**Background**
Cleaning firms wash façades, roofs and solar panels with lifts, ropes and long poles. They want a quadcopter with a cleaning spray lance, fed through a hose from a pump, heater and dosing unit on the ground. The firm flies the machine itself and pays for its repairs, so a knock against a wall must stay a small bill and a short stop.

**Goals**
- Lift 5.4 kg of filled hose.
- Spray about 10 l/min at 150 bar. The pump can reach 180 bar.
- Hold the nozzle at least 180 mm ahead of the rotor discs.
- Fly for half an hour on one battery.
- Pack down for the van by hand, without tools. Whatever is packed away stays where it is put.
- Let a crew change a damaged arm on site with hand tools, without disturbing the electronics.
- Survive a touchdown at 1.5 m/s.

**Constraints**
- No more than 13 kg with its battery and without the hose, so that two people lift it easily.
- No taller than 500 mm, the height of the van's shelf.
- The hose ends in an M22 x 1.5 nut with a spigot for a 14 mm bore.
- It works outdoors in its own spray, on days of up to 40 °C, and is sealed to IP55.
- About 100 a year. This is a premium product: reliability and cheap repairs come before the purchase price.
- The maker is a drone builder with its own assembly shop and test field. It buys from the usual job shops: castings, sheet metal, machining, welding, plastics, rubber, composites, printing, springs, textiles and electronics.

---

**What the water and the hose ask**

1. **Loads.** A nozzle that passes 10 l/min at 150 bar passes 11 l/min at 180. The jet leaves at 190 m/s, so 0.183 kg/s x 190 m/s = 35 N of recoil. I lay the lance mount out for 82 N. The hose pulls down with 5.4 x 9.81 = 53 N. Each rotor must reach 75 N for gusts and climbing.

2. **The lance lies on the centreline, fixed.** On one side, in line with a front rotor, the recoil would turn the aircraft with 35 N x 0.421 m = 14.7 N m. Two rotors at peak torque, with the other two idle, give only 2 x 2.65 = 5.3 N m. A powered swivel would add mass and a wet joint, so the pilot aims with the aircraft. The price is that it leans about 12° into full recoil (35 N against 169 N of loaded weight).

3. **The hose hangs midway between the rotor pairs.** Slung from the nose at y = -230, it would put 53 x 582/702 = 44 N on the front pair. At y = 0 each pair takes about half. The aluminium rail that carries the sling is weakest beside its long slot, where 4.8 N m on 8 x 8 mm of metal gives 56 MPa.

**Lift**

4. **Large, slow propellers of 635 mm.** Ideal hover power goes inversely with diameter, so 450 mm propellers would need 1.4 times as much. Neighbouring discs still clear each other by about 70 mm.

5. **Direct drive, hung under the arm ends.** The top stays free for antennas. At 125 rpm/V the motor gives 0.076 N m/A:
   - Loaded hover at the front takes 48 N, 1.65 N m and 22 A, against 1.85 N m rated.
   - 75 N takes 34 A of the 35 A allowed.
   - Lift passes from the shaft's collar into the lower 6900 bearing.

6. **Folding blades.** Each pulls with 1.5 kN. A 6 mm shoulder screw stands in both hub and tie plate, so each shear plane sees 750 N / 28 mm² = 27 MPa. The nylon eye is the weaker part: 1.5 kN on 72 mm² beside the bush gives 21 MPa, and its fatigue life, wet and warm, is to be tested.

**Arms that fold, and come off**

7. **Fold for the van, unplug for repair.** Taking four arms off for each journey would mean twelve bolts. Instead each arm turns on a pin, and an M36 x 3 sleeve locks it by hand. Disc springs brake the fold with at least 0.7 N m, against 0.35 N m from the arm's weight. For repair, three bolts free the fork, and its sealed plug parts as it slides out.

8. **Carbon tubes, 28 x 1 mm.** At the end of the rear arm's root, 75 N x 344 mm = 25.8 N m on 553 mm³ gives 47 MPa. The same tubes in aluminium would weigh 2.7/1.55 = 1.7 times as much.

**Water across a folding lance**

9. **A steel liner inside a carbon tube.** Water in the tube's own 20 mm bore would push the fold apart with 18 N/mm² x 314 mm² = 5.7 kN. With a 6 x 1 mm stainless liner and an 8.4 mm seal it is 1.0 kN. The liner's hoop stress is 47 MPa.

10. **The fold seals radially.** A face seal would open with the latch's play, but a spigot in a socket doesn't mind it. The pin, 13 mm below the water, takes about 550 N. The hook, 16 mm above, takes about 450 N.

**Landing without breaking the body**

11. **One aluminium leaf joins both legs.** Otherwise the nylon frame would take their spreading. The leaf is 7075, 24 x 9 mm: 324 mm³ at 500 MPa is 162 N m. Over the 152 mm from the leaf's end to the skid, that is about 1.1 kN a foot. Beyond that the leaf bends first, and it is a spare part.

**Keeping dry and cool**

12. **A dry room with the air beside it.** Foam gaskets, squeezed by a third, close nose and deck. Cooling air runs through its own drained duct and well, whose floor is the heat sink. Blowing outside air over the boards would be simpler, but that air carries spray.

13. **Motor controllers sit above their motors.** A finned aluminium floor closes each housing and lies in the air that the motor draws in. Insulating washers hold it 1 mm off the hot motor base.

**How the pieces are made**

- *Fuselage, motor housings, posts, skid tees:* PA12, printed from powder and painted. Moulds for such large shells don't pay at 100 a year, and printing allows ducts and sockets in one piece.
- *Forks, roots, motor bases and bells, hubs, clamps, lance fold:* aluminium, turned or milled. Inner corners are rounded for the cutter.
- *Shafts and hinge pins:* 420 stainless, turned, hardened and ground.
- *Blades:* 400 of each hand a year in PA6-GF30, enough for two injection moulds. The root is 4.4 mm thick with a boss round the bush, so that it moulds soundly.
- *Skid caps:* moulded rubber.
- *Lance adapter:* three plates routed from 3 mm phenolic laminate.
- *Gaskets, windows, seat plates, tie plates:* laser-cut sheet.
- *Bought:* 977 Wh battery, motor windings and magnets, bearings, sensors, computer, radios, carbon tubes, connectors, nozzle.

**Leads**

- Each arm has two power leads, a signal lead and one or two antenna leads. They slide through the fold in nylon bushes and lie in a loose spiral in the tube.
- A rubber grip seals the tube before the motor. A second coil beyond it lets the controller come out on its leads.

**Assembly**

1. Fit sockets, belly pod and power board to the battery frame.
2. Fit the nose's sensors. Plug in its power leads with the nose 60 mm off, then close the joint.
3. Fit the deck's electronics, heat sink and fan.
4. Build the arms, all but their propellers, push them in and bolt them.
5. Fit top cover, leg beam and legs.
6. Fit the adapter plates, then the lance with its clamps and rail.
7. Fit propellers, battery and battery bolt.

**Check against the brief**

The change to the battery below isn't in the model that follows yet, and it holds up its release.

- *5.4 kg of hose:* met in hover, missed in gusts. The front pair works hardest, with 75/48 = 1.6 times the thrust it needs. All four can't give 75 N at once: that needs about 122 A, and the pack is held to 108 A. From a pack run down to 44 V I expect only about 61 N a rotor, to be tested. The front pair then has only 61/48 = 1.3 times its hover thrust, and a gust could drop it: the battery and its connector must give 5.9 kW (122 A at 48.2 V, but 136 A at the 43.4 V that a hot motor needs for 75 N) until the flight controller lands by itself. The voltage at which it lands, the added weight and the room in the battery's bay have to be worked out. Loaded, it weighs 11.8 + 5.4 = 17.2 kg.
- *10 l/min at 150 bar, 180 bar at most:* the strength is met, with 47 MPa in the liner and 55 MPa at the inlet's thread relief, where annealed 316 yields at about 205 MPa. The flow is met only if hose and lance lose no more than 180 - 150 = 30 bar, which has to be worked out. The seals are to be tested.
- *Nozzle 180 mm ahead:* met, about 216 mm at the orifice.
- *Half an hour:* missed with the full hose: at about 3,750 rpm a front motor takes 32.5 V x 22 A = 715 W. A rear one carries (169 - 96)/2 = 36.5 N and takes about 475 W, so the pack is empty in about 25 minutes. Half an hour needs a mean of no more than 1,900 W (977/1,900 = 0.51 h, down to empty), so a shorter length of lifted hose. A quarter more battery would add 1.2 kg, all that the 13 kg leave, and still give only 28 minutes. Does the buyer accept 25 minutes, less the landing reserve, with the full hose?
- *Packing by hand:* met for arms and lance, which their disc springs hold with twice the moment of their weight. Nothing brakes the rotors: whether they and the folded blades stay put must be worked out, or a strap added. There are two limits. The folded lance still reaches about 745 mm ahead of the rotors' middle. On each side the rear arm folds first. With the battery out, the other 7.1 kg balance about 110 mm ahead of that middle, and folding both rear arms carries 2 x 0.74 kg forward by 630 mm, which adds 131 mm. Skids that end at 212 mm would let it tip on its nose; these reach 300 mm, so it stands even then.
- *Arm change on site:* met, three bolts and a plug.
- *Touchdown at 1.5 m/s:* to be tested, also on the skids' front ends, which reach about 260 mm ahead of the legs. At 500 MPa the leaf's 84 mm store only 10.5 J, but 11.8 kg at 1.5 m/s bring 13.3 J, and the 13 kg that the change to the battery may lead to bring 14.6 J. What struts, skids and sliding feet take has to be worked out before release; if it is under 14.6 - 10.5 = 4.1 J, the leaf must be larger.
- *13 kg:* not shown yet, and open with the change to the battery. The budget is 10.3 kg; my sum of the pieces is nearer 11.8 kg, to be weighed. That leaves 13 - 11.8 = 1.2 kg for that change.
- *500 mm height:* met, 438 mm.
- *M22 x 1.5 hose:* met, the inlet has that thread and a 14 mm bore.
- *IP55:* to be tested.
- *40 °C:* to be tested. I expect the motor controllers at about 90 °C in loaded hover.
- *Price and repair cost:* not costed.

design.py (build123d, millimetres) builds the pieces and their assembly, and ends with product, the parts list, where each made piece names the folder of its shop programs. Its other words: bodies: what moves as one, the first standing still; joins: how the copies of a body hold; joints: a tree, each at 0 in the pose drawn; flexible: thin and springy; stops: copies that meet at the end of a range; springs: their two ends; cables: drawn only; order: each copy with the way it comes from, and how far; show: about six seconds of the product at work; carries: the load of its use; yearly: how many are made in a year; spec: the ratings, loads, sizes and flows of such a product; drives: what moves each axis; tools: tool points with their payload; balances: it walks, flies, swims or balances. Part 1 of 5:

FILE: design.py
"""Hose-fed cleaning quadcopter with a folding spray lance. The nose points to -y; +x is the aircraft's left side."""

import functools
import math

from build123d import *


# ---- Rotors and arms: front left, front right, rear left, rear right
FRONT_ROTOR, REAR_ROTOR = (421, -350, 200), (382, 352, 240)  # middle of the motor's upper face
FRONT_HEADING, REAR_HEADING = -21, 40  # the left arms in plan, from +x
FRONT_ARM, REAR_ARM = 354, 384  # from the fold's butting face to the motor's axis
FRONT_FOLD, REAR_FOLD = 96, 115
DROOP, CANT = 9, 4  # the arms fall outward, the motors lean inward
HUB_ANGLE = (-84, 86, -145, 2)  # each hub, from its arm
BLADE_SWING = ((2, -1), (12, -13), (2, 0), (9, -6))  # each blade, from its hub
TURNS_LEFT = (True, False, False, True)  # seen from above
ARM_TUBE, TUBE_WALL, GLUE_GAP = 28, 1, 0.1

# ---- Arm fold: x along the arm from the butting face, the pin on the +y side
SOCKET, SOCKET_R, SOCKET_END, SOCKET_ROOT = 42, 9, -1.5, -64
PIN_AT, PIN_D, BUSH_D, BUSH_L, LUG_R = (-7, 16), 5, 7, 5, 5.5
FORK_L, FORK_HALF, FORK_R, FORK_GAP, FORK_POCKET = 46, 16, 6, 18, -15  # the plug reaches well into the closed part of the socket
FOLD_PACK = (5.2, 10, 0.5, 0.25)  # disc springs under the pin's nut brake the fold with 0.7 N m or more; the arm's weight gives 0.35
THRUST_D, THRUST_T, SHIM_T, LUG_BUSH_L, PIN_TOP, PIN_THREAD, PIN_END, PIN_SLOT = 10, 1, 0.5, 7, 17.5, -18, -27, 1  # the pin's shoulder presses the knuckle on to the lower lug's bush
PLUG_W, PLUG_H, PLUG_BASE, PLUG_NOSE, RECEPTACLE_L = 29, 27, 5, 11, 14  # each arm plugs in as its fork goes home
FLOAT_L, FLOAT_T, FLOAT_GAP = 10, 3, 2.2  # the foam collar in which the receptacle floats
KEY_D, KEY_H, KEY_L = 2, 3, 16  # a pin or rib in a notch at each end clocks arm tubes and struts
# The leads through an arm: diameter, and place across and above its axis. Minus, plus, signal, post antenna, box antenna
ARM_LEADS = ((3, -2.6, -1.8), (3, 2.6, -1.8), (2, 0, 1), (1.4, 2.2, 2.6), (1.4, -2.2, 2.6))
FORK_BOLTS = ((-20, -10), (-20, 9), (-34, 10))
SEAT_T, SEAT_OUTLINE = 1.5, ((-43, -14.5), (-4, -14.5), (-4, 3), (-14, 6), (-17, 14.5), (-43, 14.5))  # the bolts clamp the fork between two plates that are let into the socket
TONGUE_L, TONGUE_FLAT, CABLE_BORE = 12, -9, 13
ROOT_D, ROOT_L, ROOT_TUBE, ROOT_THREAD, LOCK_PITCH = 36, 40, 14, 22, 3  # M36 x 3
SLEEVE_D, SLEEVE_TRAVEL, SLEEVE_DIMPLE = 42, 13, 6
LOCK_GROOVE_D, LOCK_GROOVE_W, LOCK_CORD = 31.6, 5, 2.5  # behind the thread; its greased O-ring, squeezed 11 %, keeps the sleeve from shaking loose

# ---- Motor: z = 0 is the base's upper face, +x points along the arm
MOTOR_D, BASE_T, MOTOR_H = 80, 3, 26
STATOR_D, STATOR_BORE, STACK_TOP, STACK_H, COIL_H, SLOTS, POLES = 72, 48, -5.5, 13, 2, 24, 28
SHAFT_D, BEARING_D, BEARING_W, BOSS_END, PRELOAD_H = 10, 22, 6, -20, 1.2  # 6900 bearings
RING_TOP, RING_END, RING_BORE, BELL_BORE, BELL_FLOOR, BELL_PAD = -4, -20, 77, 73, -23.5, -21
BELL_PRESS, BEARING_PLAY, SHAFT_COLLAR = 0.04, 0.02, 13  # the shaft is tight in the bell, up to its collar; the lower bearing is bonded in the base
BELL_NOTCHES, SPOKE_ANGLE = 20, -15
MOUNT_R, MOUNT_ANGLE = 18, 52
MOUNTS = [(sx * MOUNT_R * math.cos(math.radians(MOUNT_ANGLE)), sy * MOUNT_R * math.sin(math.radians(MOUNT_ANGLE))) for sx in (1, -1) for sy in (1, -1)]
BOSS_D, STATOR_HUB, WEB_T = 27, 43, 4  # the base is hollow between the bearings' boss and the stator's hub
VENT_IN, VENT_OUT, VENT_Y, VENT_RIB, VENT_ANGLE = 26.5, 36.5, 22, 3, 15
PHASES, PHASE_LEAD, PHASE_PIN, PHASE_TAIL, PHASE_SEAL = ((30, -6), (30, 0), (30, 6)), 2.5, 2.4, 3.5, 4
VOLTS_FULL, MOTOR_PEAK, PACK_PEAK = 54.6, 35, 108  # 13 full cells; the amperes that each controller allows its motor, and that the four may draw together

# ---- Propeller, 25 x 10 inch
PROP_D, PROP_PITCH, PIVOT_X, EYE_R, EYE_T = 635, 254, 21, 12, 6.5
HUB_T, HUB_W, HUB_SCREW_Y, PILLAR_X, PILLAR_Y, WASHER_T, WAVE_T, TIE_T = 9.5, 16, 9.5, 8.5, 14, 0.5, 0.5, 3
SHOULDER_D, SHOULDER_L, SHOULDER_SINK = 6, 16, 4.6  # the shoulder stands in reamed holes of hub and tie plate, so it takes a blade's 1.5 kN in double shear
RELIEF_SPACER = 3  # bridges the screw's undercut, so that the whole nut is on full thread
EYE_BUSH_D, EYE_BUSH_L, EYE_BOSS_D, ROOT_T = 10, 6, 15, 4.4  # the root is as thick as nylon moulds soundly, with a boss round the bush
PILLAR_H = HUB_T + 2 * WASHER_T + EYE_T + WAVE_T
BLADE_Z = -MOTOR_H - HUB_T - WASHER_T - EYE_T / 2
# From the pivot: distance, leading edge, trailing edge, thickness, rise, share of the full pitch angle
BLADE_ROWS = ((13, 11, -11, 4.2, 0, 0), (17, 11.5, -11.5, 4.2, 0, 0), (25, 14.5, -16, 4.4, 0, 0.15), (36, 18.5, -21.5, 4.4, 0, 0.38), (52, 22, -26, 4.4, 0.5, 0.65), (79, 23, -29, 4.3, 2, 0.9), (117, 23, -28, 4, 4, 1),
              (157, 21, -25, 3.5, 7, 1), (197, 18, -22, 3, 10, 1), (237, 14, -18, 2.5, 14, 1), (272, 9, -15, 2, 17, 1), (288, 4, -13.5, 1.7, 19, 1), (PROP_D / 2 - PIVOT_X, -3, -12, 1.4, 20, 1))
TRAILING_LAND = 0.9
GATE_FLAT = 0.3  # on the eye, where the runner is cut off

# ---- Motor housing, antenna posts and arm boxes
TUBE_Z, TUBE_END, COLLAR_D, COLLAR_END = 18, -22, 37, -52
HOUSING_HALF, HOUSING_IN, HOUSING_SIDE, HOUSING_H, HOUSING_WALL = 20, -35, 29, 45, 2.2
FRONT_POST, REAR_POST = (21, 31, 28, 44), (18, 42, 40, 48)  # x, foot, top, height
FRONT_ANTENNA, REAR_ANTENNA, POST_WALL = (16, 36), (28, 40), 1.6
CLAMP_AT, PORT_X, PORT_ANGLES, HOUSING_SEAM = (-45, -20.5), -43, (58, -58, 98, -98), -4
PLUG_SCREW_L, PLUG_SCREW_GAP = 4, 0.6  # the tubes' glue is injected through ports; the screws that shut them seat on their heads, short of the carbon
GRIP_X, GRIP_L, TUBE_DRAIN = -110, 10, -114  # outboard of the grip the tube is dry, and holds the leads' service coil
LAMP_W, LAMP_H, LAMP_Z, LAMP_X, LENS_T = 12, 17, 17, 40.5, 2
ESC_Z, ESC_IN, ESC_HALF, ESC_SUPPLY, ESC_PLUG, PCB_T = 5.6, -17, 17, ((-18.5, -3), (-18.5, 3)), (-12.6, 0), 1.6
ESC_SCREWS, PAD_X, PAD_W, PAD_L, PAD_T = ((0, -13.5), (0, 13.5), (29, -11), (29, 11)), 20, 13, 20, 1.5  # pad and phase pins press between two pairs of screws
LINK_POSTS, LINK_GAP, LINK_PIN, LINK_HOLE = ((25, -13.4), (25, 13.4), (5, -12.4), (5, 12.4)), 6, 1, 1.2  # two of plus and two of minus carry the capacitor board over the bridge
LINK_CANS, LINK_CAN_H = ((26.2, 0), (16.9, -5.35), (16.9, 5.35)), 20
HEADER_X, HEADER_PINS, HEADER_H, HEADER_HOLE = 33.7, (-3, -1, 1, 3), 3, 0.8  # an angled header stands the lamp's board behind the lens
LAMP_BOARD_X, LAMP_BOARD_W, LAMP_BOARD_H, LAMP_BOARD_T = 34.8, 11, 18, 1
# The cooler is the housing's floor and the controller's heat sink. Its fins lie in the air that the motor draws in; washers hold it off the hot base
COOLER_GAP, COOLER_FACE, FOOT_Z, FOOT_LIP, FOOT_GASKET_T, LAND_D, HEAT_WASHER, COOLER_VENT = 1, 3, 4.4, 1.2, 2, 5.6, (3.2, 7, 1.5), (-22, 0)
COOLER_FINS, COOLER_PITCH, COOLER_FIN_T, COOLER_TOP, COOLER_HALF, SHAFT_POCKET = 15, 3.6, 1.1, 5.5, 33, (20, 2.3)
BOX_IN, BOX_OUT, BOX_HALF, BOX_TOP, BOX_LOW = -120, -55, 20.5, 22, -17
BOX_SCREWS = [(x, y) for x in (-109, -63) for y in (-17.3, 17.3)]

# ---- Fuselage. The bay's frame has x across, y rearward along the battery and z up from the belly
BAY_Z, BAY_TILT, BODY_DEPTH = 212, 11, 170
BODY_HALF, TAIL_Y, NOSE_TOP, NOSE_Y, NOSE_LEAN, NOSE_HALF, EDGE_R, WALL = 62, 104, 409, -230, 4, 35, 5, 2.4
SEAM, COVER_SEAM, BULKHEAD_T = -131, 150, 4
BAY_TOP, DECK, BATTERY_HALF, BATTERY_LOW, BATTERY_HIGH, BATTERY_FRONT, BATTERY_PLAY = 107, 110, 58, 5, 106, -122, 0.5
KEY_X, KEY_W, KEY_TOP, KEY_SLOT, KEY_FLOOR = 17, 7.2, 12, 4, 6  # an off-centre rib lets the battery in one way up only; the belly's leads lie in it
# Nose and deck are one dry room. Its gaskets are closed-cell foam, squeezed by a third when the hard faces meet
GASKET_T, GASKET_SEAT, GASKET_W = 3, 2, 4
HATCH_W, HATCH_LOW, HATCH_TOP, HATCH_R, FLANGE_T = 85, 7.5, 142, 4, 3  # the opening in the nose's rear wall
RIM_REAR, RIM_LIP, RIM_W = 76.5, 2, 7.5  # the cover's rim
# The cooling air has a way of its own: from the cheeks through a duct in the nose, down a well on to the heat sink, and up through fan and grille
DUCT_FRONT, DUCT_REAR, DUCT_LOW, DUCT_TOP, DUCT_WALL, INLET_BOX = -153, -139, 374, 392, 1.6, (50, -167, 338)
WELL_W, WELL_L, WELL_Y, WELL_WALL, AIR_PORT = 42, 74, -82, 2, COVER_SEAM + GASKET_SEAT + WALL
DRAIN_D, DRAIN_AT, FAN_LEAD, BREATHER_D = 6, (10, -50), (-10, -50), 4  # the well drains into the battery's bay; a membrane lets the dry room breathe
FRAME_SCREW_X, FRAME_SCREW_Z, FRAME_SLANT, FRAME_GRIP = 52, (16, 91, 120), (25, 10), 4.7  # the top pair slants up and inward, toward the open deck
COVER_SCREWS, COVER_HEAD = [(x, y) for x in (-55, 55) for y in (-116, 14)], 155
LIDAR_Y, LIDAR_SIDE, DOME_R, DOME_Z, SEAT_H, LIDAR_SCREW_R = -181, 52, 18, 420, 6, 24.5
CAMERA_D, CAMERA_L = 13, 14
BEACON_Y, BEACON_W, BEACON_L, BEACON_H, BEACON_PORT = -144, 22, 8, 6, 30
RADAR_Z, PANEL_W, PANEL_H, PANEL_T = 350, 60, 80, 1.6
WINDOW_W, WINDOW_H, WINDOW_Z, WINDOW_FRAME = 15, 35, (368, 329), 1.5
SIDE_LINE, BAND_FRONT, BAND_REAR, BAND_X = [(-68, 346), (-85, 336), (-143, 343)], -112, -56, 39
SIDE_SCREWS = ((-194, 383), (-181, 386), (-187, 317))
BELLY_Y, BELLY_W, BELLY_L, BELLY_H, BELLY_SCREWS = 60, 62, 42, 24, [(x, y) for x in (-25, 25) for y in (-15, 15)]  # under the tail, clear of lance and legs
BELLY_PILOT, BELLY_SEAT, BELLY_RELIEF, BELLY_HOLE = 6, 6.4, 7, 2.8  # a round seat locates the pod, a slot on the opposite pilot clocks it, and the other two pilots stand free
POWER_Z, POWER_SIDE, POWER_GAP, POWER_SCREWS = 56, 84, 6, [(x, y) for x in (-37, 37) for y in (-37, 0, 37)]
COMPUTER_Y, COMPUTER_Z, COMPUTER_L, COMPUTER_T, VIDEO_X = -86, 114, 64, 12, 25
SINK_W, SINK_L, SINK_T, SINK_H, FIN_L, FINS, FIN_T, FIN_PITCH, FAN_PITCH = 66, 80, 3, 18, 52, 5, 1.2, 4.6, 32
SINK_SCREWS = [(x, y) for x in (-29, 29) for y in (-25, 25)]
FC_Y, FC_Z, FC_W, FC_L, FC_SCREWS = -12, 116, 72, 62, [(x, y) for x in (-32, 32) for y in (-27, 27)]
IMU_Y, DAMPER_H, DAMPERS = 44, 8, [(x, y) for x in (-10, 10) for y in (-10, 10)]
PORTS, PORT_PITCH, PORT_ROWS, PORT_Y = 6, 9, (117, 123), -120.5  # the computer's sockets
ARM_SOCKETS, XT60_PITCH = ((18, -26), (-18, -26), (29, 20), (-29, 20)), 7.2  # on the power board
BLADE_PIN, BLADE_PINS = 1.8, [(s * (11 + 3.6 * i), y) for s in (-1, 1) for i in range(4) for y in (-3.6, 0, 3.6)]  # the battery connector's solder holes
CONTACT_X, CONNECTOR_W, CONNECTOR_H = 16, 48, 14  # the connector's two blades and its body
COMPUTER_FEED, CONTROLLER_FEED = (-5, 35), (10, 35)
FC_SOCKETS = {"front left": (29, 2), "front right": (-29, 2), "rear left": (29, 15), "rear right": (-29, 15), "supply": (29, -12), "fan": (-29, -12), "inertial": (0, 25),
              "radio": (19, -26), "computer": (0, -26), "satellite": (-19, -26)}
RADIO_X, RADIO_Y, RADIO_H, RADIO_SCREWS = 44, -80, 10, (-24, 24)
RADIO_PAD = (18, 36, 2.5)  # squeezed by a fifth under a wing of the heat sink
FELT_Y, FELT_W, FELT_L, FELT_T, FELT_SEAT = 72, 80, 12, 3, 1.4
LATCH_Z, LATCH_L, LATCH_W, LATCH_T, LATCH_RAMP, LATCH_LIFT = 294, 35, 20, 12, 25, 7  # a sprung bolt drops 6 mm behind the battery as it goes home
LATCH_TAB, LATCH_STOP, LATCH_SEAT, LATCH_SPRING_L, LATCH_SPRING_D, LATCH_BOSS = 8, 20, 24.5, 20, 7, 18.4

# ---- Landing gear
LEG_Y, LEG_TOP, SKID_X, SKID_Z = -42, (62, 230), 194, 15
STRUT_D, SKID_D, SKID_FRONT, SKID_REAR, CAP_D, CAP_L, CAP_END = 25, 20, -300, 68, 30, 24, 5  # so far forward that it stands with the battery out and both rear arms folded
LEG_SOCKET_D, LEG_SOCKET_L, LEG_PLUG_D, LEG_PLUG_L, LEG_COLLAR_L = 35, 38, 29, 32, 20
LEG_SCREW_AT, LEG_BOSS, STRUT_SEAT, TEE_SEAT, TEE_SPIGOT = (19, 33), 13, 24, 12, 50  # the screw, inboard of the strut's axis and along it, pinches the slit socket on the collar
# A leaf of 7075 joins the two leg collars and takes their spreading: it springs back from 1.8 m/s with sliding feet, and beyond that it bends before the frame does
BEAM_W, BEAM_T, BEAM_TOP, BEAM_LEAF, BEAM_NECK, BEAM_FILLET = 24, 9, 217, 42, 50, 3
CLEVIS_W, CLEVIS_L, BEAM_SCREW_AT, BEAM_SCREW_SEAT, BEAM_HOLE, STRUT_CLOCK = 10, 20, (3, 16.5), 9, 6.1, -35
LEG_SPLAY = math.degrees(math.atan2(SKID_X - LEG_TOP[0], LEG_TOP[1] - SKID_Z))
LEG_L = math.hypot(SKID_X - LEG_TOP[0], LEG_TOP[1] - SKID_Z)

# ---- Lance adapter
LANCE_Z, LANCE_D, PLATE_Y, PLATE_T, PLATE_TOP, PLATE_LOW, ADAPTER_HALF = 200, 22, -223, 3, 308, 175, 36
ARCH_W, ARCH_TOP = 46, 235
CLAMP_LOW, CLAMP_BAR, CLAMP_SCREW_Z = 176, 16, 184
FRONT_CLAMP, REAR_CLAMP = (-213, 20, 30), (-108, 12, LANCE_D)  # y of its middle, thickness, bore
NOSE_BOLTS, LUG_X, LUG_Z, LUGS = ((-23, 273), (23, 273)), 31, 237, ((-205, 233), (-142, 228))
PLATE_PINS = ((-27, 302), (27, 302))
RAIL_W, RAIL_T, RAIL_FRONT, RAIL_REAR, RAIL_SCREW_X, INLET_Y, SLING_Y = 22, 8, -262, 9, 6.5, -66, 0  # the sling hangs midway between the rotors, so that all four share the hose
RAIL_SLOTS, RAIL_STOP_Y = ((-239, 24, 10), (-160.5, 84, 14), (-26, 34, 12)), -257  # middle, length, width
INLET_GAP, INLET_FLOAT = 2.5, 1  # under the rail for a 3 mm rubber washer, and along it for the hot liner's growth
ELBOW, ELBOW_SEAT, ELBOW_SEAT_L, RAIL_PAD = 19, 3, 28, 30  # the elbow's square lies between two cheeks of the rail, which take the hose nut's torque
PORT_THREAD, PORT_DEPTH, STUD_L, STUD_COLLAR, COPPER_T = 12, 18.5, 12, 18, 1.5  # G1/4 port and stud to ISO 1179, sealed at the face by a copper ring

# ---- Lance. Its pieces have z forward along the water way, y up and x across
LANCE_REAR, SOCKET_Y, FOLD_Y, FERRULE_Y, TIP_Y = -98, -203, -708, -803, -891
SOCKET_STEPS = ((30, 20), (36, 40), (32, 80), (37, 98), (28, 129), (32, 147))  # diameter, up to z
SOCKET_SEAM = (4, 0.7, 0.4)  # behind each collar's front edge: distance, width and depth
LINER_D, LINER_WALL, SEAL_D, SEAL_L = 6, 1, 12, 10  # 6 x 1, the tube that cutting rings to ISO 8434-1 take
LINER_LEAD, LINER_LEAD_ANGLE = 1.5, 20  # leads the front liner into the tip's O-ring
LINER_SPACERS, SPACER_L = (-270, -410, -550), 8  # no span rings under 400 Hz; the blades pass at 160 Hz at most
SOCKET_BORE, SOCKET_PROUD, SOCKET_DEPTH = 8.4, 2, 5  # the fold's spigot swings into a socket and seals radially, so the latch's play opens no gap
SPIGOT_LAND, SPIGOT_GROOVE, BACKUP_T = 0.6, 3, 0.8
LINK_DOWEL, DOWEL_D, DOWEL_L, DOWEL_SEAT = (-16, -8), 4, 30, 4.5  # takes the water's 550 N from the links to the body
LINK_POCKETS, LINK_POCKET_H, SOCKET_RELIEF = ((-34, -27, -10, 13), (-14, 6, -3, 10)), 6.5, (29.4, 22, 76)  # for lightness
BODY_POCKETS, POCKET_W, POCKET_TOP = ((-80, -54), (-42, -28)), 16, 5  # from below, for lightness
LANCE_PACK = (4.2, 8, 0.4, 0.2)  # its disc springs: bore, outside, thickness and cone
HINGE_DROP, HINGE_HALF, HINGE_TOP, HINGE_L, HINGE_COLLAR, COLLAR_RISE, HINGE_LUG = 13, 11, 13, 105, 32, 3, 4.5
KNUCKLE_L, LINK_T, LINK_STEP, LINK_SCREWS, LANCE_PIN = 30, 9, 4, ((-22, 8), (-48, -8)), 4  # z and y of the links' screws
HOOK_HALF, HOOK_T, HOOK_PIVOT, HOOK_TAIL, HOOK_LIFT, SPRING_Z, SPRING_L = 6.5, 6, -66, -81, 6, -77, 12
HOOK_LOW = COLLAR_RISE + HINGE_COLLAR / 2
HOOK_LINE, HOOK_PIN, HOOK_LUG = 16, 4, 4  # pivot and catch lie at one height, so the water's push doesn't lift the hook
BARB_IN, BARB_OUT, BARB_FLAT, BARB_RAMP = KNUCKLE_L + 0.1, KNUCKLE_L + 6.5, 15, 10  # under its flat the barb has one ramp of 10 degrees
HOOK_PERCH = HOOK_LINE + (HOOK_LOW - HOOK_LINE) * math.cos(math.radians(HOOK_LIFT)) - (HOOK_PIVOT - HOOK_TAIL) * math.sin(math.radians(HOOK_LIFT))  # where its tail stops
GRIP_SCREWS = (-50, -12)
FERRULE_D, FERRULE_L, TIP_D, NECK_D, HOLDER_D, HOLDER_L, G14 = 25, 20, 20, 15, 22, 25, 13.16
DOME_D, VEE = 1.3, 110  # the nozzle's vee opens its domed bore as far as a round 1.15 mm hole
COLLAR_SCREWS, COLLAR_DIMPLES = (-45, 0, 45), ((-9.5, 11.5), (9.5, 11.5))
SPOT_D, SPOT_DEPTH, PINCH_SEAT, PINCH_SPOT = 6.5, 0.4, 6, 6  # flat seats for the screws' heads

# ---- Screws: head diameter and height
CAP_HEADS = {2.5: (4.5, 2.5), 3: (5.5, 3), 4: (7, 4), 6: (10, 6)}
BUTTON_HEADS = {2.5: (4.7, 1.4), 3: (5.7, 1.65), 4: (7.6, 2.2)}
PAN_HEADS = {2.2: (4.2, 1.8), 2.9: (5.5, 2.4)}
SUNK_HEAD = 6.72  # M3, ISO 10642


def sin(a):
    return math.sin(math.radians(a))


def cos(a):
    return math.cos(math.radians(a))


def facing(at, way, x=None):
    """A place whose z axis points that way."""
    return Location(Plane(at, x_dir=x, z_dir=way))


def rod(d, z0, z1, at=Location()):
    return at * Pos(0, 0, min(z0, z1)) * Solid.make_cylinder(d / 2, abs(z1 - z0))


def slab(x0, x1, y0, y1, z0, z1):
    return Pos(min(x0, x1), min(y0, y1), min(z0, z1)) * Solid.make_box(abs(x1 - x0), abs(y1 - y0), abs(z1 - z0))


def prism(points, z0, z1, r=0, at=Location()):
    """A polygon with rounded corners, from z0 to z1."""
    face = Face(Wire.make_polygon([(x, y, z0) for x, y in points]))
    return at * Solid.extrude(face.fillet_2d(r, face.vertices()) if r else face, (0, 0, z1 - z0))


def pad(w, h, z0, z1, r=0, at=Location()):
    return prism([(-w / 2, -h / 2), (w / 2, -h / 2), (w / 2, h / 2), (-w / 2, h / 2)], z0, z1, r, at)


def band(w, h, r, width, z0, z1, at=Location()):
    """A closed strip round an opening of w x h."""
    return pad(w + 2 * width, h + 2 * width, z0, z1, r + width, at) - pad(w, h, z0 - 1, z1 + 1, r, at)


def spun(profile, at=Location()):
    """A profile of (diameter, z) turned about z."""
    return at * Solid.revolve(Face(Wire.make_polygon([(d / 2, 0, z) for d, z in profile])), 360, Axis.Z)


def join(*solids):
    add(list(solids))


def cut(*solids):
    add(list(solids), mode=Mode.SUBTRACT)


def keep(solid):
    add(solid, mode=Mode.INTERSECT)


def insert_hole(d, length, at):
    """The hole for a heat-set insert and its screw's tip, down from the place."""
    return spun([(0, 0), (d + 1, 0), (d + 1, -length), (d + 0.2, -length), (d + 0.2, -length - 3), (0, -length - 3)], at)


def drilled(d, depth, at, tap=None, thread=0):
    """A blind hole with its drill point, down from the place; tapped for the first part."""
    mouth = [(tap, 0), (tap, -thread), (d, -thread)] if tap else [(d, 0)]
    return spun([(0, 0), *mouth, (d, -depth), (0, -depth - 0.18 * d)], at)


def pack_height(pack):
    """Of four disc springs, nested in twos and facing, between two shims of their thickness, when they are pressed three quarters of the way to flat."""
    return 6 * pack[2] + pack[3] / 2


def turned(outside, inside=()):
    """A lathe piece from its outer and inner profiles, both of (diameter, z) with z rising."""
    inside = list(inside) or [(0, outside[0][1]), (0, outside[-1][1])]
    with BuildPart() as piece:
        with BuildSketch(Plane.XZ):
            with BuildLine():
                Polyline([(d / 2, z) for d, z in [*outside, *reversed(inside)]], close=True)
            make_face()
        revolve(axis=Axis.Z)
    return piece.part


ALONG_X = facing((0, 0, 0), (1, 0, 0), (0, 1, 0))  # its x and y are y and z
OVER = Rot(180, 0, 0)
PLUG_AXIS = ALONG_X * Pos(FORK_HALF / 2 - ROOT_D / 4, 0)
SIDES = (1, -1)
ARMS = range(4)
MOTOR_AT = [Pos(s * x, y, z) * Rot(0, 0, h if s > 0 else 180 - h) * Rot(0, -CANT, 0) for (x, y, z), h in ((FRONT_ROTOR, FRONT_HEADING), (REAR_ROTOR, REAR_HEADING)) for s in SIDES]
TUBE = Pos(0, 0, TUBE_Z) * Rot(0, DROOP + CANT, 0)
ARM_L, FOLD = (FRONT_ARM, FRONT_ARM, REAR_ARM, REAR_ARM), (FRONT_FOLD, FRONT_FOLD, REAR_FOLD, REAR_FOLD)
UPRIGHT = (1, -1, -1, 1)  # a fork lies either way up, so that its pin is on the side that the arm folds to
FOLD_AT = [MOTOR_AT[k] * TUBE * Pos(-ARM_L[k], 0, 0) * Rot(90 - 90 * UPRIGHT[k], 0, 0) for k in ARMS]
HUB_AT = [MOTOR_AT[k] * Rot(0, 0, HUB_ANGLE[k]) for k in ARMS]
PIVOT_AT = [HUB_AT[k] * Rot(0, 0, 180 * b) * Pos(PIVOT_X, 0, 0) for k in ARMS for b in (0, 1)]
COLLAR_PORTS = [TUBE * Pos(PORT_X, 0, 0) * Rot(a, 0, 0) * Pos(0, 0, ARM_TUBE / 2 + PLUG_SCREW_GAP + PLUG_SCREW_L) for a in PORT_ANGLES]
CLAMP_SCREW = TUBE * facing((CLAMP_AT[0], 0, CLAMP_AT[1]), (0, -1, 0))
LAMP = facing((LAMP_X, 0, LAMP_Z), (1, 0, 0), (0, 1, 0))
BAY = Pos(0, 0, BAY_Z) * Rot(-BAY_TILT, 0, 0)
NOSE = Pos(0, NOSE_Y, NOSE_TOP) * Rot(NOSE_LEAN, 0, 0)  # z runs up the nose's face, with 0 at its upper edge
CORNER = [NOSE * facing((s * (NOSE_HALF + 11), 11, 0), (s, -1, 0), (1, s, 0)) for s in SIDES]
CHEEK = [facing((s * (BODY_HALF - 2.5), -178, 0), (s * cos(5), -sin(5), 0), (sin(5), s * cos(5), 0)) for s in SIDES]
CAMERAS = [NOSE * facing((0, -2, -10), (0, -1, 0)), *[c * Pos(0, -9, 5) * Rot(-8, 0, 0) for c in CORNER], *[facing((s * 52, -111, 404), (s * 0.65, 0.75, 0.1)) for s in SIDES]]
DOWN_CAMERAS = [BAY * facing((s * KEY_X, BELLY_Y, -BELLY_H), (0, 0, -1)) for s in SIDES]
RADAR = NOSE * facing((0, 0, RADAR_Z - NOSE_TOP), (0, -1, 0), (1, 0, 0))
WINDOWS = [c * Pos(0, z - NOSE_TOP, 0) for c in CORNER for z in WINDOW_Z]
CHEEK_SCREWS = [c * Pos(s * (y + 178), z, 0) for s, c in zip(SIDES, CHEEK) for y, z in SIDE_SCREWS]
LIDAR_SCREWS = [Pos(0, LIDAR_Y, 0) * Rot(0, 0, 45 + 90 * k) * Pos(LIDAR_SCREW_R, 0, 0) for k in range(4)]
POWER = BAY * facing((0, SEAM - POWER_GAP, POWER_Z), (0, -1, 0), (1, 0, 0))
LEG_AT = [Rot(0, 0, 90 - 90 * s) * Pos(LEG_TOP[0], s * LEG_Y, LEG_TOP[1]) * Rot(0, 180 - LEG_SPLAY, 0) for s in SIDES]  # z runs down the strut
LEG_SCREWS = [leg * facing((LEG_SCREW_AT[0], 0, LEG_SCREW_AT[1]), (0, s, 0)) for s, leg in zip(SIDES, LEG_AT)]  # z runs rearward
BEAM_SCREWS = [leg * facing((BEAM_SCREW_AT[0], 0, BEAM_SCREW_AT[1]), (0, 1, 0)) for leg in LEG_AT]  # both legs are alike, so one head faces forward
BEACON = Pos(0, BEACON_Y, NOSE_TOP + 0.5 - BEACON_H)
BEACON_LEAD = BEACON * facing((BEACON_W / 2, 0, 1.5), (1, 0, 0))
LATCH = facing((0, TAIL_Y, LATCH_Z), (0, 1, 0), (-1, 0, 0))  # at the bolt's tip; y is up, z rearward
LATCH_SPRING = facing((0, LATCH_SEAT, LATCH_T / 2), (0, 1, 0))
HATCH, HATCH_H = facing((0, SEAM, (HATCH_LOW + HATCH_TOP) / 2), (0, -1, 0), (1, 0, 0)), HATCH_TOP - HATCH_LOW
RIM, RIM_L = Pos(0, (SEAM + 0.3 + RIM_REAR) / 2, COVER_SEAM), RIM_REAR - SEAM - 0.3
# Each frame screw in the bay's frame, on the seam with z toward its head, and how far the head lies from there
FRAME_SCREWS = [(Pos(s * FRAME_SCREW_X, SEAM, z) * Rot(0, 0, s * FRAME_SLANT[1] * (z > DECK)) * Rot(FRAME_SLANT[0] * (z > DECK) - 90, 0, 0), FRAME_GRIP if z > DECK else BULKHEAD_T) for s in SIDES for z in FRAME_SCREW_Z]
FRAME_INSERTS = [at * Pos(0, 0, -2 * (grip - BULKHEAD_T)) for at, grip in FRAME_SCREWS]


def lance(y):
    """A place on the lance's axis."""
    return facing((0, y, LANCE_Z), (0, -1, 0), (1, 0, 0))


def on_fold(k, x, y, z):
    """A place on a fold whose z points up, z above its middle."""
    return FOLD_AT[k] * Pos(x, y, 0) * Rot(90 - 90 * UPRIGHT[k], 0, 0) * Pos(0, 0, z)


# ---------------------------------------------------------------- Fuselage
@functools.cache
def hull(inset=0):
    """The fuselage's faceted skin with blended edges, or the room inside it."""
    facets = [Location(Plane.XY.offset(NOSE_TOP)), BAY * Pos(0, 0, BODY_DEPTH), BAY * Rot(180, 0, 0), NOSE * facing((0, 0, 0), (0, -1, 0)), facing((0, TAIL_Y, 0), (0, 1, 0)),
              facing((0, TAIL_Y, 356), (0, 1, 0.9)), *CORNER, *CHEEK]
    for s in SIDES:
        facets += [facing((s * BODY_HALF, 0, 0), (s, 0, 0)), BAY * facing((s * BODY_HALF, 0, COVER_SEAM + 4), (s * 0.62, 0, 0.78)), facing((s * 46, 0, NOSE_TOP), (s * 0.6, 0, 0.8))]
    with BuildPart() as core:
        add(slab(-100, 100, -300, 200, 100, 500))
        for facet in facets:
            split(bisect_by=Plane(facet).offset(-EDGE_R), keep=Keep.BOTTOM)
    return core.part.solid().offset_3d([], EDGE_R - inset, kind=Kind.ARC)


def arm_socket(k):
    """A square socket that flares into the fuselage, with the pad that stops the folded arm."""
    with BuildPart() as socket:
        for x, side in ((SOCKET_END, SOCKET - 2), (SOCKET_END - 1.5, SOCKET), (-38, SOCKET), (-54, SOCKET + 3), (SOCKET_ROOT, SOCKET + 3)):
            with BuildSketch(Plane.YZ.offset(x)):
                RectangleRounded(side, side, SOCKET_R + (side - SOCKET) / 2)
        loft(ruled=True)
        join(prism([(-24, 19), (-9, 19), (-9, 25), (-16, 25)], -6, 6))
        cut(Pos(*PIN_AT) * Rot(0, 0, FOLD[k]) * slab(0, 40, ROOT_D / 2 - PIN_AT[1], -20, -7, 7))
    return FOLD_AT[k] * socket.part


def seat_outline(play=0, z=0):
    return Wire.make_polygon([(x, y, z) for x, y in SEAT_OUTLINE]).offset_2d(-2).offset_2d(2 + play)


def socket_hollows(k):
    """Seats of fork, plates and receptacle, cable way, window of the hinge, dimples, and the three bolts with their nuts."""
    seat = slab(-FORK_L, 0, -ROOT_D / 2 + FORK_R, FORK_HALF + 0.15, -FORK_HALF - 0.15, FORK_HALF + 0.15)
    hollows = [seat, pad(2 * FORK_R + 4, 2 * FORK_HALF + 0.3, -FORK_L, 0, FORK_R, ALONG_X * Pos(-ROOT_D / 2 + FORK_R + 1.85, 0)),
               pad(PLUG_W + 2 * FLOAT_GAP, PLUG_H + 2 * FLOAT_GAP, -FORK_L - RECEPTACLE_L - 0.5, 1 - FORK_L, 6 + FLOAT_GAP, PLUG_AXIS), pad(PLUG_W - 7, PLUG_H - 7, SOCKET_ROOT - 8, -FORK_L, 4, PLUG_AXIS),
               rod(2 * LUG_R + 6.4, -FORK_HALF - 0.15, FORK_HALF + 0.15, Pos(*PIN_AT)), rod(2 * LUG_R, -30, 30, Pos(*PIN_AT)), slab(PIN_AT[0], 2, PIN_AT[1] - LUG_R, 30, -30, 30),
               drilled(2, 0.5, facing((-7, -SOCKET / 2, 0), (0, -1, 0))), drilled(5, 1, facing((-29, SOCKET / 2, 0), (0, 1, 0))),
               Solid.extrude(Face(seat_outline(0.15, -FORK_HALF - SEAT_T)), (0, 0, 2 * (FORK_HALF + SEAT_T)))]
    hollows = [*[FOLD_AT[k] * h for h in hollows], drilled(2.5, 0.5, on_fold(k, -36, -2, SOCKET / 2))]
    for x, y in FORK_BOLTS:
        bolt = on_fold(k, x, y, 0)
        hollows += [rod(6.2, 0, 25, bolt), prism([(3.35 * cos(60 * i), 3.35 * sin(60 * i)) for i in range(6)], -25, 0, 0, bolt)]
    return hollows


def panel_line(points, s, width=0.9, depth=0.5):
    """A fine groove along (y, z) points on a side wall."""
    return [facing((s * BODY_HALF, (a[0] + b[0]) / 2, (a[1] + b[1]) / 2), (s, 0, 0), (0, b[0] - a[0], b[1] - a[1])) * slab(-math.dist(a, b) / 2, math.dist(a, b) / 2, -width / 2, width / 2, -depth, 1) for a, b in zip(points, points[1:])]


def camera_seat(at):
    return spun([(0, 8), (CAMERA_D + 2, 8), (CAMERA_D + 2, 1), (CAMERA_D + 0.2, -0.8), (CAMERA_D + 0.2, -CAMERA_L - 1), (8, -CAMERA_L - 1), (8, -CAMERA_L - 6), (0, -CAMERA_L - 6)], at)


def air_duct(wall):
    """A box behind each cheek's slots, a tunnel between the two, and a riser to the cover's well. What water comes in runs back out of the lowest slots"""
    port, (x, y, z) = (BAY * Pos(0, SEAM, AIR_PORT)).position, INLET_BOX
    riser = [(DUCT_FRONT - wall, DUCT_LOW - wall), (DUCT_REAR, DUCT_LOW - wall), (port.Y, port.Z - wall - 1), (port.Y + 10, NOSE_TOP + 10), (DUCT_FRONT - wall, NOSE_TOP + 10)]
    with BuildPart() as duct:
        add(prism(riser, -WELL_W / 2 - wall, WELL_W / 2 + wall, 0, ALONG_X))
        join(slab(-70, 70, DUCT_FRONT - wall, DUCT_REAR + wall, DUCT_LOW - wall, DUCT_TOP + wall))
        join(*[slab(s * (x - wall), s * 70, y - wall, DUCT_REAR + wall, z - wall, DUCT_TOP + wall) for s in SIDES])
    return duct.part


def air_port(y0, y1):
    return slab(-WELL_W / 2, WELL_W / 2, y0, y1, AIR_PORT, BODY_DEPTH - WALL)


def make_nose_shell():
    """Carries the front arms, the sensors and the lance."""
    with BuildPart() as nose:
        add(hull())
        join(prism([(-NOSE_HALF + 2, 258), (NOSE_HALF - 2, 258), (NOSE_HALF - 2, PLATE_TOP), (-NOSE_HALF + 2, PLATE_TOP)], -PLATE_Y - 5, -PLATE_Y, 2, Rot(90, 0, 0)))  # the adapter's seat
        join(spun([(0, NOSE_TOP - 1), (60, NOSE_TOP - 1), (58, NOSE_TOP + 1), (50, NOSE_TOP + SEAT_H), (0, NOSE_TOP + SEAT_H)], Pos(0, LIDAR_Y)))
        join(*[pad(WINDOW_W + 5, WINDOW_Z[0] - WINDOW_Z[1] + WINDOW_H + 5, -1, WINDOW_FRAME, 3, c * Pos(0, sum(WINDOW_Z) / 2 - NOSE_TOP)) for c in CORNER])
        for s, cheek in zip(SIDES, CHEEK):
            join(slab(s * 26, s * ADAPTER_HALF, PLATE_Y, LUGS[0][0] + 6, LUGS[0][1] - 6, 260), slab(s * 26, s * ADAPTER_HALF, LUGS[1][0] - 6, LUGS[1][0] + 6, LUGS[1][1] - 6, 243))  # hard points of the lance adapter
            cut(*panel_line(SIDE_LINE, s), *panel_line([(-147, 334), (-131, 280)], s), *[cheek * Pos(s * u, z) * Rot(0, 0, s * a) * slab(-half, half, -0.45, 0.45, -0.5, 1) for u, z, a, half in ((9, 338, -10, 14), (-4, 333, 98, 7))])
        cut(hull(WALL))
        inside = [BAY * slab(-70, 70, SEAM - FLANGE_T, SEAM + 1, -5, 180), air_duct(DUCT_WALL) - air_duct(0)]
        inside += [BAY * rod(10, 3, -13, at) for at, _ in FRAME_SCREWS] + [BAY * slab(s * FRAME_SCREW_X, s * BODY_HALF, SEAM - 12, SEAM, z - 3, z + 1) for s in SIDES for z in FRAME_SCREW_Z]
        inside += [slab(-61, 61, -226, -196, z, z + WALL) for z in (257, 301)]  # webs tie the two arm sockets together
        inside += [rod(10, 0, 11, facing((x, PLATE_Y + 1, z), (0, 1, 0))) for x, z in (*NOSE_BOLTS, *PLATE_PINS)]
        inside += [pad(PANEL_W - 4, PANEL_H - 8, -16, -1, 4, RADAR), *[pad(WINDOW_W + 3, WINDOW_H + 3, -5, -1, 2, w) for w in WINDOWS]]
        inside += [BEACON * slab(-BEACON_W / 2 - 2, WELL_W / 2 + 1, -BEACON_L / 2 - 2, BEACON_L / 2 + 2, -DUCT_WALL, BEACON_H)]  # keeps the beacon and its lead out of the riser
        join(*[piece & hull(1) for piece in inside])
        join(*[arm_socket(k) - slab(-ADAPTER_HALF - 0.5, ADAPTER_HALF + 0.5, -300, PLATE_Y, 0, 500) for k in (0, 1)])
        for at in CAMERAS[:3]:
            join(spun([(0, -CAMERA_L - 3), (18, -CAMERA_L - 3), (19, -2), (17, 0), (0, 0)], at))
        for at in CAMERAS[3:]:  # the ears
            join(spun([(0, -30), (9, -29), (17, -22), (22, -12), (22, -4), (18, 0), (0, 0)], at))
        cut(BAY * slab(-80, 80, SEAM, 300, -50, 250))
        cut(pad(HATCH_W, HATCH_H, -1, FLANGE_T + 1, HATCH_R, BAY * HATCH), BAY * air_port(SEAM - FLANGE_T - 0.5, SEAM + 1))
        cut(*socket_hollows(0))
        cut(*socket_hollows(1))
        cut(*[camera_seat(at) for at in CAMERAS[:3]], *[insert_hole(4, 9, BAY * at * Pos(0, 0, 3)) for at in FRAME_INSERTS])
        cut(*[camera_seat(at) for at in CAMERAS[3:]])
        cut(*[rod(6.6, -14, 2, Pos((at * Pos(0, 0, -CAMERA_L - 6)).position)) for at in CAMERAS[3:]])
        cut(rod(2 * DOME_R + 6.4, NOSE_TOP - 5, NOSE_TOP + 10, Pos(0, LIDAR_Y)), *[spun([(0, NOSE_TOP - 5), (2.9, NOSE_TOP - 5), (2.9, NOSE_TOP + 1), (5, NOSE_TOP + 1), (5, NOSE_TOP + 9), (0, NOSE_TOP + 9)], at) for at in LIDAR_SCREWS])
        cut(slab(-18, 18, -219, -217.5, NOSE_TOP - 0.7, NOSE_TOP + 1), slab(-20, 20, -136, -131, NOSE_TOP - 1.2, NOSE_TOP + 1), *[drilled(3, 0.6, Pos(s * 21, -218, NOSE_TOP)) for s in SIDES])  # trim lines before and behind the dome
        cut(pad(BEACON_W + 0.4, BEACON_L + 0.4, 0, BEACON_H, 3.2, BEACON), rod(2.4, 0, WELL_W / 2 + DUCT_WALL + 1 - BEACON_W / 2, BEACON_LEAD))
        cut(BAY * pad(38, 6, BODY_DEPTH - 4, BODY_DEPTH + 1, 1.5, Pos(0, SEAM - 10)))  # a slot over the riser
        cut(pad(PANEL_W + 0.4, PANEL_H + 0.4, -PANEL_T + 0.4, 3, 3, RADAR), *[pad(WINDOW_W + 0.4, WINDOW_H + 0.4, -LENS_T - 1, WINDOW_FRAME + 1, 1.5, w) for w in WINDOWS])
        cut(pad(PANEL_W - 9, PANEL_H - 13, -11, 0, 2, RADAR), rod(7, -17, 0, RADAR), *[rod(1.7, -17, 0, RADAR * Pos(0, y)) for y in (-29, 29)])
        cut(*[rod(2.9, -5, 1, at) for at in CHEEK_SCREWS], *[pad(11, 2.2, -5, 1, 0.8, c * Pos(s * (19 + 0.9 * i), 388 - 4 * i)) for s, c in zip(SIDES, CHEEK) for i in range(13)])  # air inlets
        cut(*[insert_hole(4, 6, facing((x, PLATE_Y, z), (0, -1, 0))) for x, z in NOSE_BOLTS], *[rod(1.7, 0, -8, facing((x, PLATE_Y, z), (0, -1, 0))) for x, z in PLATE_PINS])
        for s in SIDES:
            cut(insert_hole(3, 5, facing((s * LUG_X, PLATE_Y, LUG_Z), (0, -1, 0))), *[insert_hole(3, 5, facing((s * ADAPTER_HALF, y, z), (s, 0, 0))) for y, z in LUGS])
    return nose.part


def rim(inset, z0, z1):
    """The outline in which cover and frame meet, from that plane."""
    return pad(2 * (BODY_HALF - inset), RIM_L - 2 * inset, z0, z1, max(EDGE_R - inset, 1), RIM)


def latch_guide():
    """Open below; its cheeks reach down to the deck"""
    low, top = LATCH_TAB + LATCH_LIFT, LATCH_SEAT + LATCH_SPRING_L
    with BuildPart() as guide:
        add(prism([(LATCH_TAB, -1), (top + WALL, -1), (top + WALL, LATCH_T + 4.4), (low, LATCH_T + 4.4)], -LATCH_W / 2 - 3.3, LATCH_W / 2 + 3.3, 0, ALONG_X))
        join(rod(8, LATCH_T + 1, LATCH_BOSS, Pos(0, LATCH_STOP)))
        cut(slab(-LATCH_W / 2 - 0.3, LATCH_W / 2 + 0.3, 0, top - 1.5, 0, LATCH_T + 0.4), slab(-LATCH_W / 2 - 0.3, LATCH_W / 2 + 0.3, 0, low, 0, LATCH_BOSS))
        cut(rod(LATCH_SPRING_D + 0.6, 0, LATCH_SPRING_L, LATCH_SPRING), rod(2.2, LATCH_T, LATCH_BOSS, Pos(0, LATCH_STOP)))
    return LATCH * guide.part

def make_battery_frame():
    """Battery bay, electronics deck, rear arm sockets and leg sockets, drawn in the bay's frame."""
    level = BAY.inverse()
    with BuildPart() as frame:
        add(level * hull())
        for s, leg in zip(SIDES, LEG_AT):
            for line in (SIDE_LINE, [(-33, 372), (-14, 300), (-106, 272)], [(-30, 363), (90, 341)]):
                cut(*[level * groove for groove in panel_line(line, s)])
            cut(*[level * slit for line in ([(-82, 386), SIDE_LINE[0]], [(-5, 361), (9, 358)]) for slit in panel_line(line, s, 2, 1)])
            join(level * prism([(LEG_Y - 24, 229), (LEG_Y + 24, 220), (LEG_Y + 24, 252), (LEG_Y - 16, 260), (LEG_Y - 24, 252)], s * 57, s * 66, 4, ALONG_X))
            join(level * prism([(LEG_Y + 20, 226), (95, 203), (95, 216), (LEG_Y + 20, 246)], s * (BODY_HALF - 1), s * (BODY_HALF + 1.5), 3, ALONG_X))  # the sill under the windows
            join(level * prism([(78, 206), (101, 199.5), (101, 222), (94, 219)], s * (BODY_HALF - 4), s * (BODY_HALF + 3), 3, ALONG_X))  # its bumper at the tail
            join(level * spun([(0, -16), (22, -14), (32, -7), (LEG_SOCKET_D, 2), (LEG_SOCKET_D, LEG_SOCKET_L), (0, LEG_SOCKET_L)], leg), level * pad(13, 10, -LEG_BOSS, LEG_BOSS, 4.5, leg * facing((LEG_SCREW_AT[0] - 1.5, 0, LEG_SCREW_AT[1]), (0, 1, 0), (1, 0, 0))))
        cut(level * hull(WALL))
        inside = [slab(-70, 70, SEAM, SEAM + BULKHEAD_T, -5, COVER_SEAM), slab(-70, 70, SEAM, 120, BAY_TOP, DECK), *[slab(-70, 70, y, 120, COVER_SEAM - t, COVER_SEAM) - rim(RIM_W, -10, 1) for y, t in ((SEAM, WALL), (COVER_SCREWS[1][1], 8))]]
        inside += [slab(s * 53, s * 61, SEAM, 120, 1, BATTERY_LOW) for s in SIDES] + [slab(s * (BATTERY_HALF + BATTERY_PLAY), s * 61, SEAM, 120, z, z + 4) for s in SIDES for z in (BATTERY_LOW, 98)]  # rails
        inside += [slab(-60, 60, LEG_Y + y - 1.5, LEG_Y + y + 1.5, 1, BATTERY_LOW - 0.5) for y in (-14, 10)] + [slab(-60, 60, 62, 65, BAY_TOP, 140)]  # ribs between the legs and between the arms
        inside += [rod(9, COVER_SEAM - 12, COVER_SEAM, Pos(x, y)) for x, y in COVER_SCREWS] + [slab(x, x * 1.1, y - 1.5, y + 1.5, COVER_SEAM - 12, COVER_SEAM) for x, y in COVER_SCREWS]
        inside += [rod(11, 0, grip, at) for at, grip in FRAME_SCREWS if grip > BULKHEAD_T] + [rod(6, 1, BATTERY_LOW - 0.4, Pos(x, BELLY_Y + y)) for x, y in BELLY_SCREWS]
        join(*[piece & (level * hull(1)) for piece in inside])
        join(*[level * arm_socket(k) for k in (2, 3)], level * latch_guide())
        cut(slab(-150, 150, -300, SEAM, -60, 250), slab(-70, 70, -300, 200, COVER_SEAM, 250))
        cut(slab(-BATTERY_HALF - BATTERY_PLAY, BATTERY_HALF + BATTERY_PLAY, SEAM + BULKHEAD_T, 200, BATTERY_LOW, BAY_TOP))
        for k in (2, 3):
            cut(*[level * h for h in socket_hollows(k)])
        cut(level * pad(2 * (BEAM_NECK + BEAM_FILLET) + 1, BEAM_W + 1, 0, BEAM_TOP + 0.4, 0, Pos(0, LEG_Y)), level * pad(2 * LEG_TOP[0] + 24, CLEVIS_W + 0.6, 0, BEAM_TOP + 0.4, 0, Pos(0, LEG_Y)))  # the leg beam's way in slits the sockets
        for s, leg, screw, cross in zip(SIDES, LEG_AT, LEG_SCREWS, BEAM_SCREWS):
            cut(level * rod(LEG_PLUG_D + 0.4, LEG_SOCKET_L - LEG_PLUG_L - 0.5, LEG_SOCKET_L + 1, leg))
            cut(level * spun([(0, -LEG_BOSS), (5, -LEG_BOSS), (5, 6 - LEG_BOSS), (4.2, 6 - LEG_BOSS), (4.2, LEG_BOSS), (0, LEG_BOSS)], screw), level * rod(6.8, -20, 0, cross), level * rod(11, 0, 20, cross))
            cut(*[level * prism(window, s * 55, s * 70, 3, ALONG_X) for window in ([(-10, 246), (82, 222), (82, 246), (-10, 263)], [(-10, 269), (82, 252), (82, 288), (-3, 289)])])
        cut(*[pad(66, 44, -1, 4, 8, Pos(0, y)) for y in (-92, 6)])  # lightening windows under the battery
        join(prism([(KEY_X + s * half, y) for s in SIDES for half, y in ((KEY_W / 2, SEAM + 2), (KEY_W / 2, 90), (1.5, 98))[::s]], 0.5, KEY_TOP))
        join(band(HATCH_W - 3.7, HATCH_H - 3.7, HATCH_R - 1.85, 1.6, 0, FLANGE_T, HATCH))  # the pilot for the nose
        join(*[slab(s * 30, s * 46, SEAM + BULKHEAD_T, BATTERY_FRONT, 44, 68) for s in SIDES])  # the battery's stops
        join(*[rod(BELLY_PILOT, -2, 1, Pos(x, BELLY_Y + y)) for x, y in BELLY_SCREWS])  # pilots for the pod; their blind holes keep its screws from the battery
        join(*[level * rod(7, -POWER_GAP, 0, POWER * Pos(x, y)) for x, y in POWER_SCREWS])
        join(*[rod(8, DECK, COMPUTER_Z, Pos(x, COMPUTER_Y + y)) for x, y in SINK_SCREWS], *[rod(6, DECK, FC_Z, Pos(x, FC_Y + y)) for x, y in FC_SCREWS])
        join(*[rod(6, DECK, COMPUTER_Z, Pos(s * RADIO_X, RADIO_Y + y)) for s in SIDES for y in RADIO_SCREWS])
        join(*[rod(9, DECK, DECK + 1.5, Pos(x, IMU_Y + y)) - rod(6.2, DECK, DECK + 2, Pos(x, IMU_Y + y)) for x, y in DAMPERS])
        cut(band(HATCH_W + 0.8, HATCH_H + 0.8, HATCH_R + 0.4, GASKET_W + 0.6, -GASKET_SEAT, 0, HATCH))
        cut(prism([(s * (HATCH_W / 2 - 2), z) for s in SIDES for z in (DECK + 3, HATCH_TOP - 2)[::s]], -SEAM - BULKHEAD_T - 1, 1 - SEAM, 3, Rot(90, 0, 0)), level * pad(CONNECTOR_W + 1, CONNECTOR_H + 1, -14, 0, 1, POWER))
        cut(*[spun([(0, -3), (4.5, -3), (4.5, grip), (8.2, grip), (8.2, grip + 4), (0, grip + 4)], at) for at, grip in FRAME_SCREWS], *[level * rod(2.2, -8.6, 0, POWER * Pos(x, y)) for x, y in POWER_SCREWS])
        cut(*[rod(2.2, COVER_SEAM - 10, COVER_SEAM, Pos(x, y)) for x, y in COVER_SCREWS], *[rod(4, COMPUTER_Z - 5, COMPUTER_Z, Pos(x, COMPUTER_Y + y)) for x, y in SINK_SCREWS])
        cut(*[rod(3.2, BAY_TOP + 1.2, COMPUTER_Z, Pos(x, COMPUTER_Y + y)) for x, y in SINK_SCREWS], *[rod(1.7, DECK - 1, FC_Z, Pos(x, FC_Y + y)) for x, y in FC_SCREWS])
        cut(*[rod(1.7, DECK - 1.5, COMPUTER_Z, Pos(s * RADIO_X, RADIO_Y + y)) for s in SIDES for y in RADIO_SCREWS], *[rod(1.7, -2, 3.2, Pos(x, BELLY_Y + y)) for x, y in BELLY_SCREWS])
        cut(pad(FELT_W + 0.6, FELT_L + 0.6, BAY_TOP, BAY_TOP + FELT_SEAT, 1, Pos(0, FELT_Y)))
        cut(rod(DRAIN_D + 0.2, BAY_TOP, DECK, Pos(*DRAIN_AT)), rod(BREATHER_D, BAY_TOP, DECK, Pos(0, FC_Y)))
        cut(slab(KEY_X - KEY_SLOT / 2, KEY_X + KEY_SLOT / 2, SEAM + BULKHEAD_T, BELLY_Y + 4, KEY_FLOOR, KEY_TOP), pad(KEY_SLOT, 16, 0, KEY_TOP, 0, Pos(KEY_X, BELLY_Y - 4)), pad(2 * KEY_X + 6, 12, 0, WALL + 0.5, 2, Pos(0, BELLY_Y - 2)))
        cut(rod(KEY_SLOT - 0.4, -BULKHEAD_T - 1, 1, facing((KEY_X, SEAM, KEY_TOP - 0.6), (0, -1, 0))))  # the belly's two leads are potted in this hole
    return frame.part


def fan_duct(wall, top):
    """From round the fan up to its grille, so that the warm air leaves and isn't drawn in again"""
    with BuildPart() as duct:
        for z, length in ((COVER_SEAM + 1, 41.4), (COVER_SEAM + 6, 41.4), (top, 54)):
            with BuildSketch(Plane.XY.offset(z)):
                with Locations((0, COMPUTER_Y)):
                    Rectangle(41.4 + 2 * wall, length + 2 * wall)
        loft(ruled=True)
    return duct.part


def make_top_cover():
    """Drawn in the bay's frame. Its well stands on the heat sink's gasket and keeps fan and fins apart from the dry room."""
    level, floor = BAY.inverse(), COMPUTER_Z + COMPUTER_T + SINK_T + GASKET_SEAT
    with BuildPart() as cover:
        add(level * hull())
        join(*[slab(s * BAND_X, s * 70, BAND_FRONT, BAND_REAR, COVER_SEAM, 200) & (level * hull(-0.8)) for s in SIDES])  # shoulder bands
        cut(*[slab(s * BAND_X, s * 70, y0, y1, z0, z1) - level * hull(1) for s in SIDES for y0, y1, z0, z1 in ((BAND_FRONT - 2, BAND_FRONT, COVER_SEAM + 5, 200), (BAND_REAR + 1, 60, 156, 157))])
        cut(level * hull(WALL))
        inside = [slab(-70, 70, SEAM, SEAM + 0.3 + WALL, COVER_SEAM, 200), slab(-70, 70, SEAM, 120, COVER_SEAM, AIR_PORT) - rim(RIM_W, -1, 10), *[rod(10, COVER_SEAM, BODY_DEPTH, Pos(x, y)) for x, y in COVER_SCREWS]]
        inside += [slab(-WELL_W / 2 - WELL_WALL, WELL_W / 2 + WELL_WALL, SEAM, WELL_Y - WELL_L / 2, COVER_SEAM + GASKET_SEAT, 200)]
        join(*[piece & (level * hull(1)) for piece in inside])
        keep(slab(-70, 70, SEAM + 0.3, 200, COVER_SEAM, 200))
        cut(rim(RIM_LIP - 0.3, -1, GASKET_SEAT))
        lip = BODY_HALF - RIM_W - 0.25
        join(*[slab(s * (lip - 1.6), s * x, -104, 4, z, AIR_PORT) for s in SIDES for x, z in ((lip, COVER_SEAM - 2.5), (lip + 1, COVER_SEAM + GASKET_SEAT))])  # locating lips
        join(band(WELL_W, WELL_L, 2, WELL_WALL, floor, BODY_DEPTH - 1, Pos(0, WELL_Y)), fan_duct(1.6, BODY_DEPTH - 1) - fan_duct(0, BODY_DEPTH - 1))
        cut(air_port(SEAM, WELL_Y - WELL_L / 2 + 2), *[pad(2.6, 50, BODY_DEPTH - 4, BODY_DEPTH + 1, 1, Pos(4.6 * i, COMPUTER_Y)) for i in range(-4, 5)])  # the fan's grille
        cut(*[spun([(0, COVER_SEAM), (3.3, COVER_SEAM), (3.3, COVER_HEAD), (6.2, COVER_HEAD), (6.2, BODY_DEPTH), (0, BODY_DEPTH)], Pos(x, y)) for x, y in COVER_SCREWS])
        cut(slab(-BAND_X, BAND_X, BAND_REAR, 60, BODY_DEPTH - 1, BODY_DEPTH + 1) - slab(2 - BAND_X, BAND_X - 2, BAND_REAR - 1, 58, 0, 200), slab(3 - BAND_X, BAND_X - 3, 0, 0.9, BODY_DEPTH - 0.4, BODY_DEPTH + 1))
        cut(*[drilled(3.5, 0.5, Pos(-30, y, BODY_DEPTH)) for y in (-44, -16)], *[rod(2, BODY_DEPTH - 0.6, BODY_DEPTH + 1, Pos(6 * i, -50)) for i in range(-2, 3)], pad(62, 9, BODY_DEPTH - 0.5, BODY_DEPTH + 1, 2, Pos(0, 50)))
    return cover.part


def gasket(w, h, r):
    """Self-adhesive, round an opening of w x h; drawn free, and so into the face that squeezes it"""
    with BuildPart() as strip:
        with BuildSketch():
            RectangleRounded(w + 2 * GASKET_W, h + 2 * GASKET_W, r + GASKET_W)
            RectangleRounded(w, h, r, mode=Mode.SUBTRACT)
        extrude(amount=GASKET_T)
    return strip.part


def make_nose_gasket():
    return gasket(HATCH_W + 1.4, HATCH_H + 1.4, HATCH_R + 0.7)


def make_cover_gasket():
    """It goes round the cover's screws."""
    screws = [(x, y - RIM.position.Y) for x, y in COVER_SCREWS]
    with BuildPart() as strip:
        add(gasket(2 * (BODY_HALF - RIM_LIP - GASKET_W), RIM_L - 2 * (RIM_LIP + GASKET_W), 1))
        with BuildSketch():
            with Locations(*screws):
                Circle(4.5)
        extrude(amount=GASKET_T)
        cut(*[rod(3.3, 0, GASKET_T, Pos(*at)) for at in screws])
    return strip.part


def make_well_gasket():
    return gasket(WELL_W + WELL_WALL - GASKET_W, WELL_L + WELL_WALL - GASKET_W, 1)


def make_connector_gasket():
    return gasket(CONNECTOR_W + 1, CONNECTOR_H + 1, 1)


def make_lidar_gasket():
    return gasket(LIDAR_SIDE - 2 * GASKET_W, LIDAR_SIDE - 2 * GASKET_W, 1)


def make_receptacle_collar():
    """Foam, squeezed by a good quarter between receptacle and socket. It seals, and lets the receptacle follow the plug by 0.6 mm each way"""
    with BuildPart() as collar:
        with BuildSketch():
            RectangleRounded(PLUG_W + 2 * FLOAT_T, PLUG_H + 2 * FLOAT_T, 6 + FLOAT_T)
            RectangleRounded(PLUG_W - 0.1, PLUG_H - 0.1, 5.95, mode=Mode.SUBTRACT)
        extrude(amount=FLOAT_L)
    return collar.part


def make_radar_cover():
    with BuildPart() as cover:
        with BuildSketch():
            RectangleRounded(PANEL_W, PANEL_H, 3)
        extrude(amount=PANEL_T)
    return cover.part


def make_corner_window():
    with BuildPart() as window:
        with BuildSketch():
            RectangleRounded(WINDOW_W, WINDOW_H, 1.5)
        extrude(amount=LENS_T)
    return window.part
